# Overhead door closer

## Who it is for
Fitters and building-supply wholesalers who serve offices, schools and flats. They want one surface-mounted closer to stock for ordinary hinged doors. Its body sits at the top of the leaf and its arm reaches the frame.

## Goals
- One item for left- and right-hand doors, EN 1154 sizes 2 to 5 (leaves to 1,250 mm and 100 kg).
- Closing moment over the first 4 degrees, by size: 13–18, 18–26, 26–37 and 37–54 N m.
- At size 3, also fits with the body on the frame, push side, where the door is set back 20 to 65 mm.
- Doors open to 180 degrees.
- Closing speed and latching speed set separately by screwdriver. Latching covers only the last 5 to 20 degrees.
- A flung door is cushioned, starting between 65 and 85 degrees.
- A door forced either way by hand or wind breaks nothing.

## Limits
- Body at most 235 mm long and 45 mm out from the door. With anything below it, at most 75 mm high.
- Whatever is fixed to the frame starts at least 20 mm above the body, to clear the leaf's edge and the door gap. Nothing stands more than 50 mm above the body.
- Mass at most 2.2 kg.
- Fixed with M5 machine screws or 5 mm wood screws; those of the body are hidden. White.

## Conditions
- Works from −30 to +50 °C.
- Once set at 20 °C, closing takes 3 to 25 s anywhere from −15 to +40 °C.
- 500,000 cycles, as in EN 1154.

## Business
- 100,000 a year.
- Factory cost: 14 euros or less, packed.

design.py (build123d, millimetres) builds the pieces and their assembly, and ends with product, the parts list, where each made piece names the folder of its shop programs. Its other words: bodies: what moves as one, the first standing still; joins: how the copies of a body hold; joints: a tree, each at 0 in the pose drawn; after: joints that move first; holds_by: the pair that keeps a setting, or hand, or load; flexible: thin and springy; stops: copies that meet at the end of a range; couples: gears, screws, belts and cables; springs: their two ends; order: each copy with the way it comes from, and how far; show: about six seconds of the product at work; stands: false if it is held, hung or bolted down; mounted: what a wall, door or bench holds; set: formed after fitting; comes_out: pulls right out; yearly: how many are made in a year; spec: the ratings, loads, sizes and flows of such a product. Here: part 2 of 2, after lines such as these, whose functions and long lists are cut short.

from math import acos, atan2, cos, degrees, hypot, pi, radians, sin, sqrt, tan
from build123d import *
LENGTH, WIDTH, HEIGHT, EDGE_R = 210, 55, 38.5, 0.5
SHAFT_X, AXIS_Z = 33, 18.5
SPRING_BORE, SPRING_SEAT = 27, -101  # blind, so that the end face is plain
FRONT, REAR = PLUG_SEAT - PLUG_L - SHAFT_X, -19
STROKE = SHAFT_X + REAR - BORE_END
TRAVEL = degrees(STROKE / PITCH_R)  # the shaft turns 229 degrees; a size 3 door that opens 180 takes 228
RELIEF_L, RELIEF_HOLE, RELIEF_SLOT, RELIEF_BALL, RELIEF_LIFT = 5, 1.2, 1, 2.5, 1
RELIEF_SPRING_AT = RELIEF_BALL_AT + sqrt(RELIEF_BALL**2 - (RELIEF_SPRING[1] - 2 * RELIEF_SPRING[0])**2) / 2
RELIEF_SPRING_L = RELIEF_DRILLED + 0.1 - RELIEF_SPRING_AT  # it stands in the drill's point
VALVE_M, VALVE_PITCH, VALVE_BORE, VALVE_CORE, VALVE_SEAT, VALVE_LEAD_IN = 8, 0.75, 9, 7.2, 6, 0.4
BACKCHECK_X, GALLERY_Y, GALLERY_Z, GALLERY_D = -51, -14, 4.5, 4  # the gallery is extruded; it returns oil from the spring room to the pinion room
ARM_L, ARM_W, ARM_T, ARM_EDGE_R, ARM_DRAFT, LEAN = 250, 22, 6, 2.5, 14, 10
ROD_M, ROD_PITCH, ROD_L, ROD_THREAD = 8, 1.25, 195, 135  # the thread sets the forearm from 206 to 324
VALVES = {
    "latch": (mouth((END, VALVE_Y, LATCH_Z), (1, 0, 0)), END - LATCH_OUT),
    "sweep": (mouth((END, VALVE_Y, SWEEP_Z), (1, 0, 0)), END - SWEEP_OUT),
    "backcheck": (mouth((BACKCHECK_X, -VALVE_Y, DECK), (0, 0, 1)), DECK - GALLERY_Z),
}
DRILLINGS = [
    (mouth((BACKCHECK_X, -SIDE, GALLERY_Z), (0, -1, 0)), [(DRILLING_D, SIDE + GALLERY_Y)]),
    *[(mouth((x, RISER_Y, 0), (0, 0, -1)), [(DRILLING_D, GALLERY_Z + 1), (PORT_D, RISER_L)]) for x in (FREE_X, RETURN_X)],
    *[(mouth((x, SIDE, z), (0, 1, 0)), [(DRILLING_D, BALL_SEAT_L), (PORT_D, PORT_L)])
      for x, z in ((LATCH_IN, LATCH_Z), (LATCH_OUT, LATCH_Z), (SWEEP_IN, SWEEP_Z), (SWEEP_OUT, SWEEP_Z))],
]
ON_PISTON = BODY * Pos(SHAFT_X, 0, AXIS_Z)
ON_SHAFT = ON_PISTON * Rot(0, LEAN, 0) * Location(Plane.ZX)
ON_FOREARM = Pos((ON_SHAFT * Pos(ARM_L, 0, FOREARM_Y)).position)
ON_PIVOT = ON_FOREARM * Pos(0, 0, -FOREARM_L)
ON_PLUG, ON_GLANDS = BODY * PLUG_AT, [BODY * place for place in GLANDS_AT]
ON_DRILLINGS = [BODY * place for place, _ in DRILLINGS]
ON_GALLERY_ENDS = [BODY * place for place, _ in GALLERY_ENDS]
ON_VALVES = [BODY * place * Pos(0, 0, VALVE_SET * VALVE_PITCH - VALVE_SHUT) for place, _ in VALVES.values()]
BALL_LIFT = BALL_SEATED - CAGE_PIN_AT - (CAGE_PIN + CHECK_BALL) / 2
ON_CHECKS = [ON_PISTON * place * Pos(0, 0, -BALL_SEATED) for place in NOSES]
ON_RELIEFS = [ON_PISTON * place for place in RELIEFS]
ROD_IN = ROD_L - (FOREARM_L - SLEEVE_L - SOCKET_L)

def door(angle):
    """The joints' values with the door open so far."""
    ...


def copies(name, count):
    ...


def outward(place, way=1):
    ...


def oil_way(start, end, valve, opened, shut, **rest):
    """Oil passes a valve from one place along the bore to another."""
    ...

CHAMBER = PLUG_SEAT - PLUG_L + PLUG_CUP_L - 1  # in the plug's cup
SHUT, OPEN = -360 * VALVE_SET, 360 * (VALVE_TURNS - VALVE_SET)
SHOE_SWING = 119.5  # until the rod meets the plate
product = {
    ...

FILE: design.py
    "bodies": {
        "frame": ["Housing-1"],
        "arm": ["Pinion-1", "Cap-1", "Main arm-1", "Arm screw-1", "Elbow pin-1", "Elbow clip-1"],
        "piston": ["Piston-1", "Piston O-ring-1", "Glide ring-1", *copies("Cage pin", 2), *copies("Relief seat", 2), *copies("Relief spring", 2), "Outer spring-1", "Inner spring-1"],
        "front ball": ["Check ball-1"],
        "rear ball": ["Check ball-2"],
        "front relief": ["Relief ball-1"],
        "rear relief": ["Relief ball-2"],
        "forearm": ["Sleeve-1", "Socket-1", "Elbow bush-1"],
        "rod": ["Rod-1", "Eye bush-1"],
        "shoe": ["Shoe fork-1", "Shoe plate-1", "Shoe rivet-1"],
        **{f"{name} valve": [f"Valve-{k}", f"Valve nose-{k}", f"Valve ring-{k}"] for k, name in enumerate(VALVES, 1)},
    },

    "joins": [  # the threads of plug, bearing housings and relief seats are also set with thread locker
        *[[ball, "Housing-1", "press"] for ball in (*copies("Sealing ball", len(DRILLINGS)), *copies("Gallery ball", 2), "Inlet ball-1")],
        *[[f"Needle bearing-{k}", f"Bearing housing-{k}", "press"] for k in (1, 2)],
        *[[pin, "Piston-1", "press"] for pin in copies("Cage pin", 2)],
        *[[f"Valve nose-{k}", f"Valve-{k}", "overmould"] for k in (1, 2, 3)],
        ["Eye bush-1", "Rod-1", "press"],
        ["Front plate-1", "Housing-1", "snap"],
        ["Cap-1", "Pinion-1", "snap"],
        ["Elbow pin-1", "Main arm-1", "stake"],
        ["Elbow clip-1", "Elbow pin-1", "snap"],
        ["Shoe rivet-1", "Shoe fork-1", "stake"],
        ["Shoe fork-1", "Shoe plate-1", "weld"],  # MIG, under both bends
        ["Socket-1", "Sleeve-1", "weld"],  # MIG butt weld
    ],
    "joints": [
        {"name": "shaft", "type": "hinge", "on": "frame", "moves": "arm", "at": ON_SHAFT.position, "axis": [1, 0, 0], "range": [0, TRAVEL]},
        {"name": "piston", "type": "slide", "on": "frame", "moves": "piston", "at": ON_PISTON.position, "axis": [0, -1, 0], "range": [0, STROKE]},
        {"name": "elbow", "type": "hinge", "on": "arm", "moves": "forearm", "at": ON_FOREARM.position, "axis": [-1, 0, 0], "after": {"rod": 90}, "holds_by": "hand"},
        {"name": "rod", "type": "screw", "on": "forearm", "moves": "rod", "at": ON_PIVOT.position, "axis": [0, 0, 1], "pitch": ROD_PITCH,
         "range": [-360 * (ROD_IN + 1) / ROD_PITCH, 360 * (ROD_THREAD - ROD_IN) / ROD_PITCH], "comes_out": True},
        {"name": "shoe", "type": "hinge", "on": "rod", "moves": "shoe", "at": ON_PIVOT.position, "axis": [0, -1, 0], "range": [-SHOE_SWING, SHOE_SWING], "holds_by": "hand"},
        *[{"name": name, "type": "slide", "on": "piston", "moves": name, "at": place.position, "axis": outward(place), "range": [0, BALL_LIFT], "holds_by": "load"}
          for name, place in zip(("front ball", "rear ball"), ON_CHECKS)],
        *[{"name": name, "type": "slide", "on": "piston", "moves": name, "at": place.position, "axis": outward(place, -1), "range": [0, RELIEF_LIFT], "holds_by": "load"}
          for name, place in zip(("front relief", "rear relief"), ON_RELIEFS)],
        # The backcheck valve is set with the front plate slid aside
        *[{"name": name, "type": "screw", "on": "frame", "moves": f"{name} valve", "at": place.position, "axis": outward(place), "pitch": VALVE_PITCH,
           "holds_by": [f"Valve ring-{k}", "Housing-1"], "range": [SHUT, OPEN]}
          for k, (name, place) in enumerate(zip(VALVES, ON_VALVES), 1)],
    ],
    "stops": [
        {"joint": "piston", "at": 0, "between": ["Piston-1", "End plug-1"]},
        {"joint": "piston", "at": STROKE, "between": ["Piston-1", "Housing-1"]},
        *[{"joint": name, "at": at, "between": [f"Check ball-{k}", other]} for k, name in enumerate(("front ball", "rear ball"), 1)
          for at, other in ((0, "Piston-1"), (BALL_LIFT, f"Cage pin-{k}"))],
        *[{"joint": name, "at": at, "between": [f"{piece}-{k}", "Housing-1"]} for k, name in enumerate(VALVES, 1) for at, piece in ((SHUT, "Valve nose"), (OPEN, "Valve"))],
        *[{"joint": name, "at": 0, "between": [f"Relief ball-{k}", f"Relief seat-{k}"]} for k, name in enumerate(("front relief", "rear relief"), 1)],
        *[{"joint": "shoe", "at": at, "between": ["Shoe plate-1", "Rod-1"]} for at in (-SHOE_SWING, SHOE_SWING)],
    ],
    "couples": [{"follows": "piston", "drive": "shaft", "ratio": STROKE / TRAVEL, "between": ["Piston-1", "Pinion-1"]}],
    "springs": [
        *[{"copy": copy, "from": ["frame", [0, SPRING_SEAT, AXIS_Z]], "to": ["piston", [0, SHAFT_X + REAR, AXIS_Z]]} for copy in ("Outer spring-1", "Inner spring-1")],
        *[{"copy": f"Relief spring-{k}", "from": ["piston", (place * Pos(0, 0, -RELIEF_SPRING_AT - RELIEF_SPRING_L)).position],
           "to": [name, (place * Pos(0, 0, -RELIEF_SPRING_AT)).position]} for k, (name, place) in enumerate(zip(("front relief", "rear relief"), ON_RELIEFS), 1)],
    ],
    "order": [
        {"put": ["Housing-1"]},
        *[{"put": [f"Sealing ball-{k}"], "from": outward(place), "travel": 5} for k, place in enumerate(ON_DRILLINGS, 1)],
        *[{"put": [f"Gallery ball-{k}"], "from": outward(place), "travel": 8} for k, place in enumerate(ON_GALLERY_ENDS, 1)],
        {"put": ["Inlet ball-1"], "from": [-1, 0, 0], "travel": 8},
        {"put": ["Outer spring-1"], "from": [0, 1, 0], "travel": LENGTH},
        {"put": ["Inner spring-1"], "from": [0, 1, 0], "travel": LENGTH},
        {"group": "piston", "steps": [
            {"put": ["Piston-1"]},
            {"put": ["Piston O-ring-1"], "from": [0, 1, 0], "travel": 15},
            {"put": ["Glide ring-1"], "from": [0, 1, 0], "travel": 15},  # stretched over a cone, then sized
            *[{"put": [f"Check ball-{k}"], "from": outward(place), "travel": 12} for k, place in enumerate(ON_CHECKS, 1)],
            {"put": copies("Cage pin", 2), "from": [-1, 0, 0], "travel": 25},
            *[{"put": [f"Relief {name}-{k}"], "from": outward(place), "travel": 22} for k, place in enumerate(ON_RELIEFS, 1) for name in ("spring", "ball", "seat")]]},
        {"put": ["@piston"], "from": [0, 1, 0], "travel": 105},  # a fixture holds it against the springs until the plug is in
        {"put": ["Pinion-1"], "from": [-1, 0, 0], "travel": 65},  # held by its square at the arm's angle, which picks the tooth
        *[step for k, place in enumerate(ON_GLANDS, 1) for step in (
            {"put": [f"Thrust washer-{k}"], "from": outward(place), "travel": 25},
            {"group": f"bearing {k}", "steps": [
                {"put": [f"Bearing housing-{k}"]},
                {"put": [f"Shaft seal-{k}"], "from": outward(place, -1), "travel": 15},
                {"put": [f"Needle bearing-{k}"], "from": outward(place, -1), "travel": 15},
                {"put": [f"Housing ring-{k}"], "from": outward(place, -1), "travel": 15}]},
            {"put": [f"@bearing {k}"], "from": outward(place), "travel": 25})],
        {"group": "plug", "steps": [{"put": ["End plug-1"]}, {"put": ["Plug ring-1"], "from": [0, -1, 0], "travel": 12}]},
        {"put": ["@plug"], "from": [0, 1, 0], "travel": 15},  # the oil goes in next, under vacuum through the valve bores; it is no piece here
        *[step for k, place in enumerate(ON_VALVES, 1) for step in (
            {"group": f"valve {k}", "steps": [
                {"put": [f"Valve-{k}"]},
                {"put": [f"Valve nose-{k}"], "from": outward(place, -1), "travel": 8},
                {"put": [f"Valve ring-{k}"], "from": outward(place), "travel": 6}]},
            {"put": [f"@valve {k}"], "from": outward(place), "travel": 30})],  # the mouths are staked after the test
        {"group": "main arm", "steps": [{"put": ["Main arm-1"]}, {"put": ["Elbow pin-1"], "from": [-1, 0, 0], "travel": 15}]},
        {"put": ["@main arm"], "from": [-1, 0, 0], "travel": 15},

        {"put": ["Arm screw-1"], "from": [-1, 0, 0], "travel": 35},
        {"group": "forearm", "steps": [
            {"put": ["Sleeve-1"]},
            {"put": ["Socket-1"], "from": [0, 0, -1], "travel": 10},
            {"put": ["Elbow bush-1"], "from": [1, 0, 0], "travel": 20},
            {"group": "rod", "steps": [
                {"put": ["Shoe plate-1"]},
                {"put": ["Shoe fork-1"], "from": [0, 0, 1], "travel": 10},
                {"group": "eye", "steps": [{"put": ["Rod-1"]}, {"put": ["Eye bush-1"], "from": [0, -1, 0], "travel": 10}]},
                {"put": ["@eye"], "from": [0, 0, 1], "travel": 20},
                {"put": ["Shoe rivet-1"], "from": [0, -1, 0], "travel": 20}]},
            {"put": ["@rod"], "from": [0, 0, -1], "travel": ROD_IN + 5}]},
        {"put": ["@forearm"], "from": [-1, 0, 0], "travel": 20},
        {"put": ["Elbow clip-1"], "from": [0, -sin(radians(LEAN)), -cos(radians(LEAN))], "travel": 15},
        {"put": ["Cap-1"], "from": [1, 0, 0], "travel": 12},
        {"put": ["Front plate-1"], "from": [0, -1, 0], "travel": LENGTH + 5},
    ],
    "show": [
        {"move": {"rod": 90}, "seconds": 0.4},
        {"move": door(0), "seconds": 0.7},
        *[{"move": door(angle), "seconds": seconds, "steady": True} for angle, seconds in ((30, 0.5), (75, 0.6), (100, 0.6), (55, 1.4), (12, 1.5), (0, 0.4))],
    ],
    "stands": False,
    "mounted": ["Housing-1"],

    "spec": {
        "size": [None, LENGTH, None],
        "grams": 1700,
        "work": [{"drive": "shaft", "by": "arm", "out": "piston", "travel": round(STROKE, 1), "newtons": 1725}],  # the arm works through the door and the linkage
        "loads": [{"joint": "shaft", "newton_metres": 48}, {"in": "Housing-1", "bar": 80}],  # a door that is flung or forced, with the relief valves open
        "flows": [
            oil_way(CHAMBER, 50, "sweep", OPEN, SHUT, shaft=120),
            oil_way(CHAMBER, 50, "latch", OPEN, SHUT, shaft=45),
            oil_way(BACKCHECK_X, 15, "backcheck", OPEN, SHUT, shaft=200),
            oil_way(50, CHAMBER, "front ball", BALL_LIFT, 0, shaft=120, sweep=SHUT),
            oil_way(15, BACKCHECK_X, "rear ball", BALL_LIFT, 0, shaft=200, backcheck=SHUT),
            oil_way(CHAMBER, 50, "front relief", RELIEF_LIFT, 0, shaft=120, sweep=SHUT),
            oil_way(BACKCHECK_X, 15, "rear relief", RELIEF_LIFT, 0, shaft=200, backcheck=SHUT),
        ],
    },
}
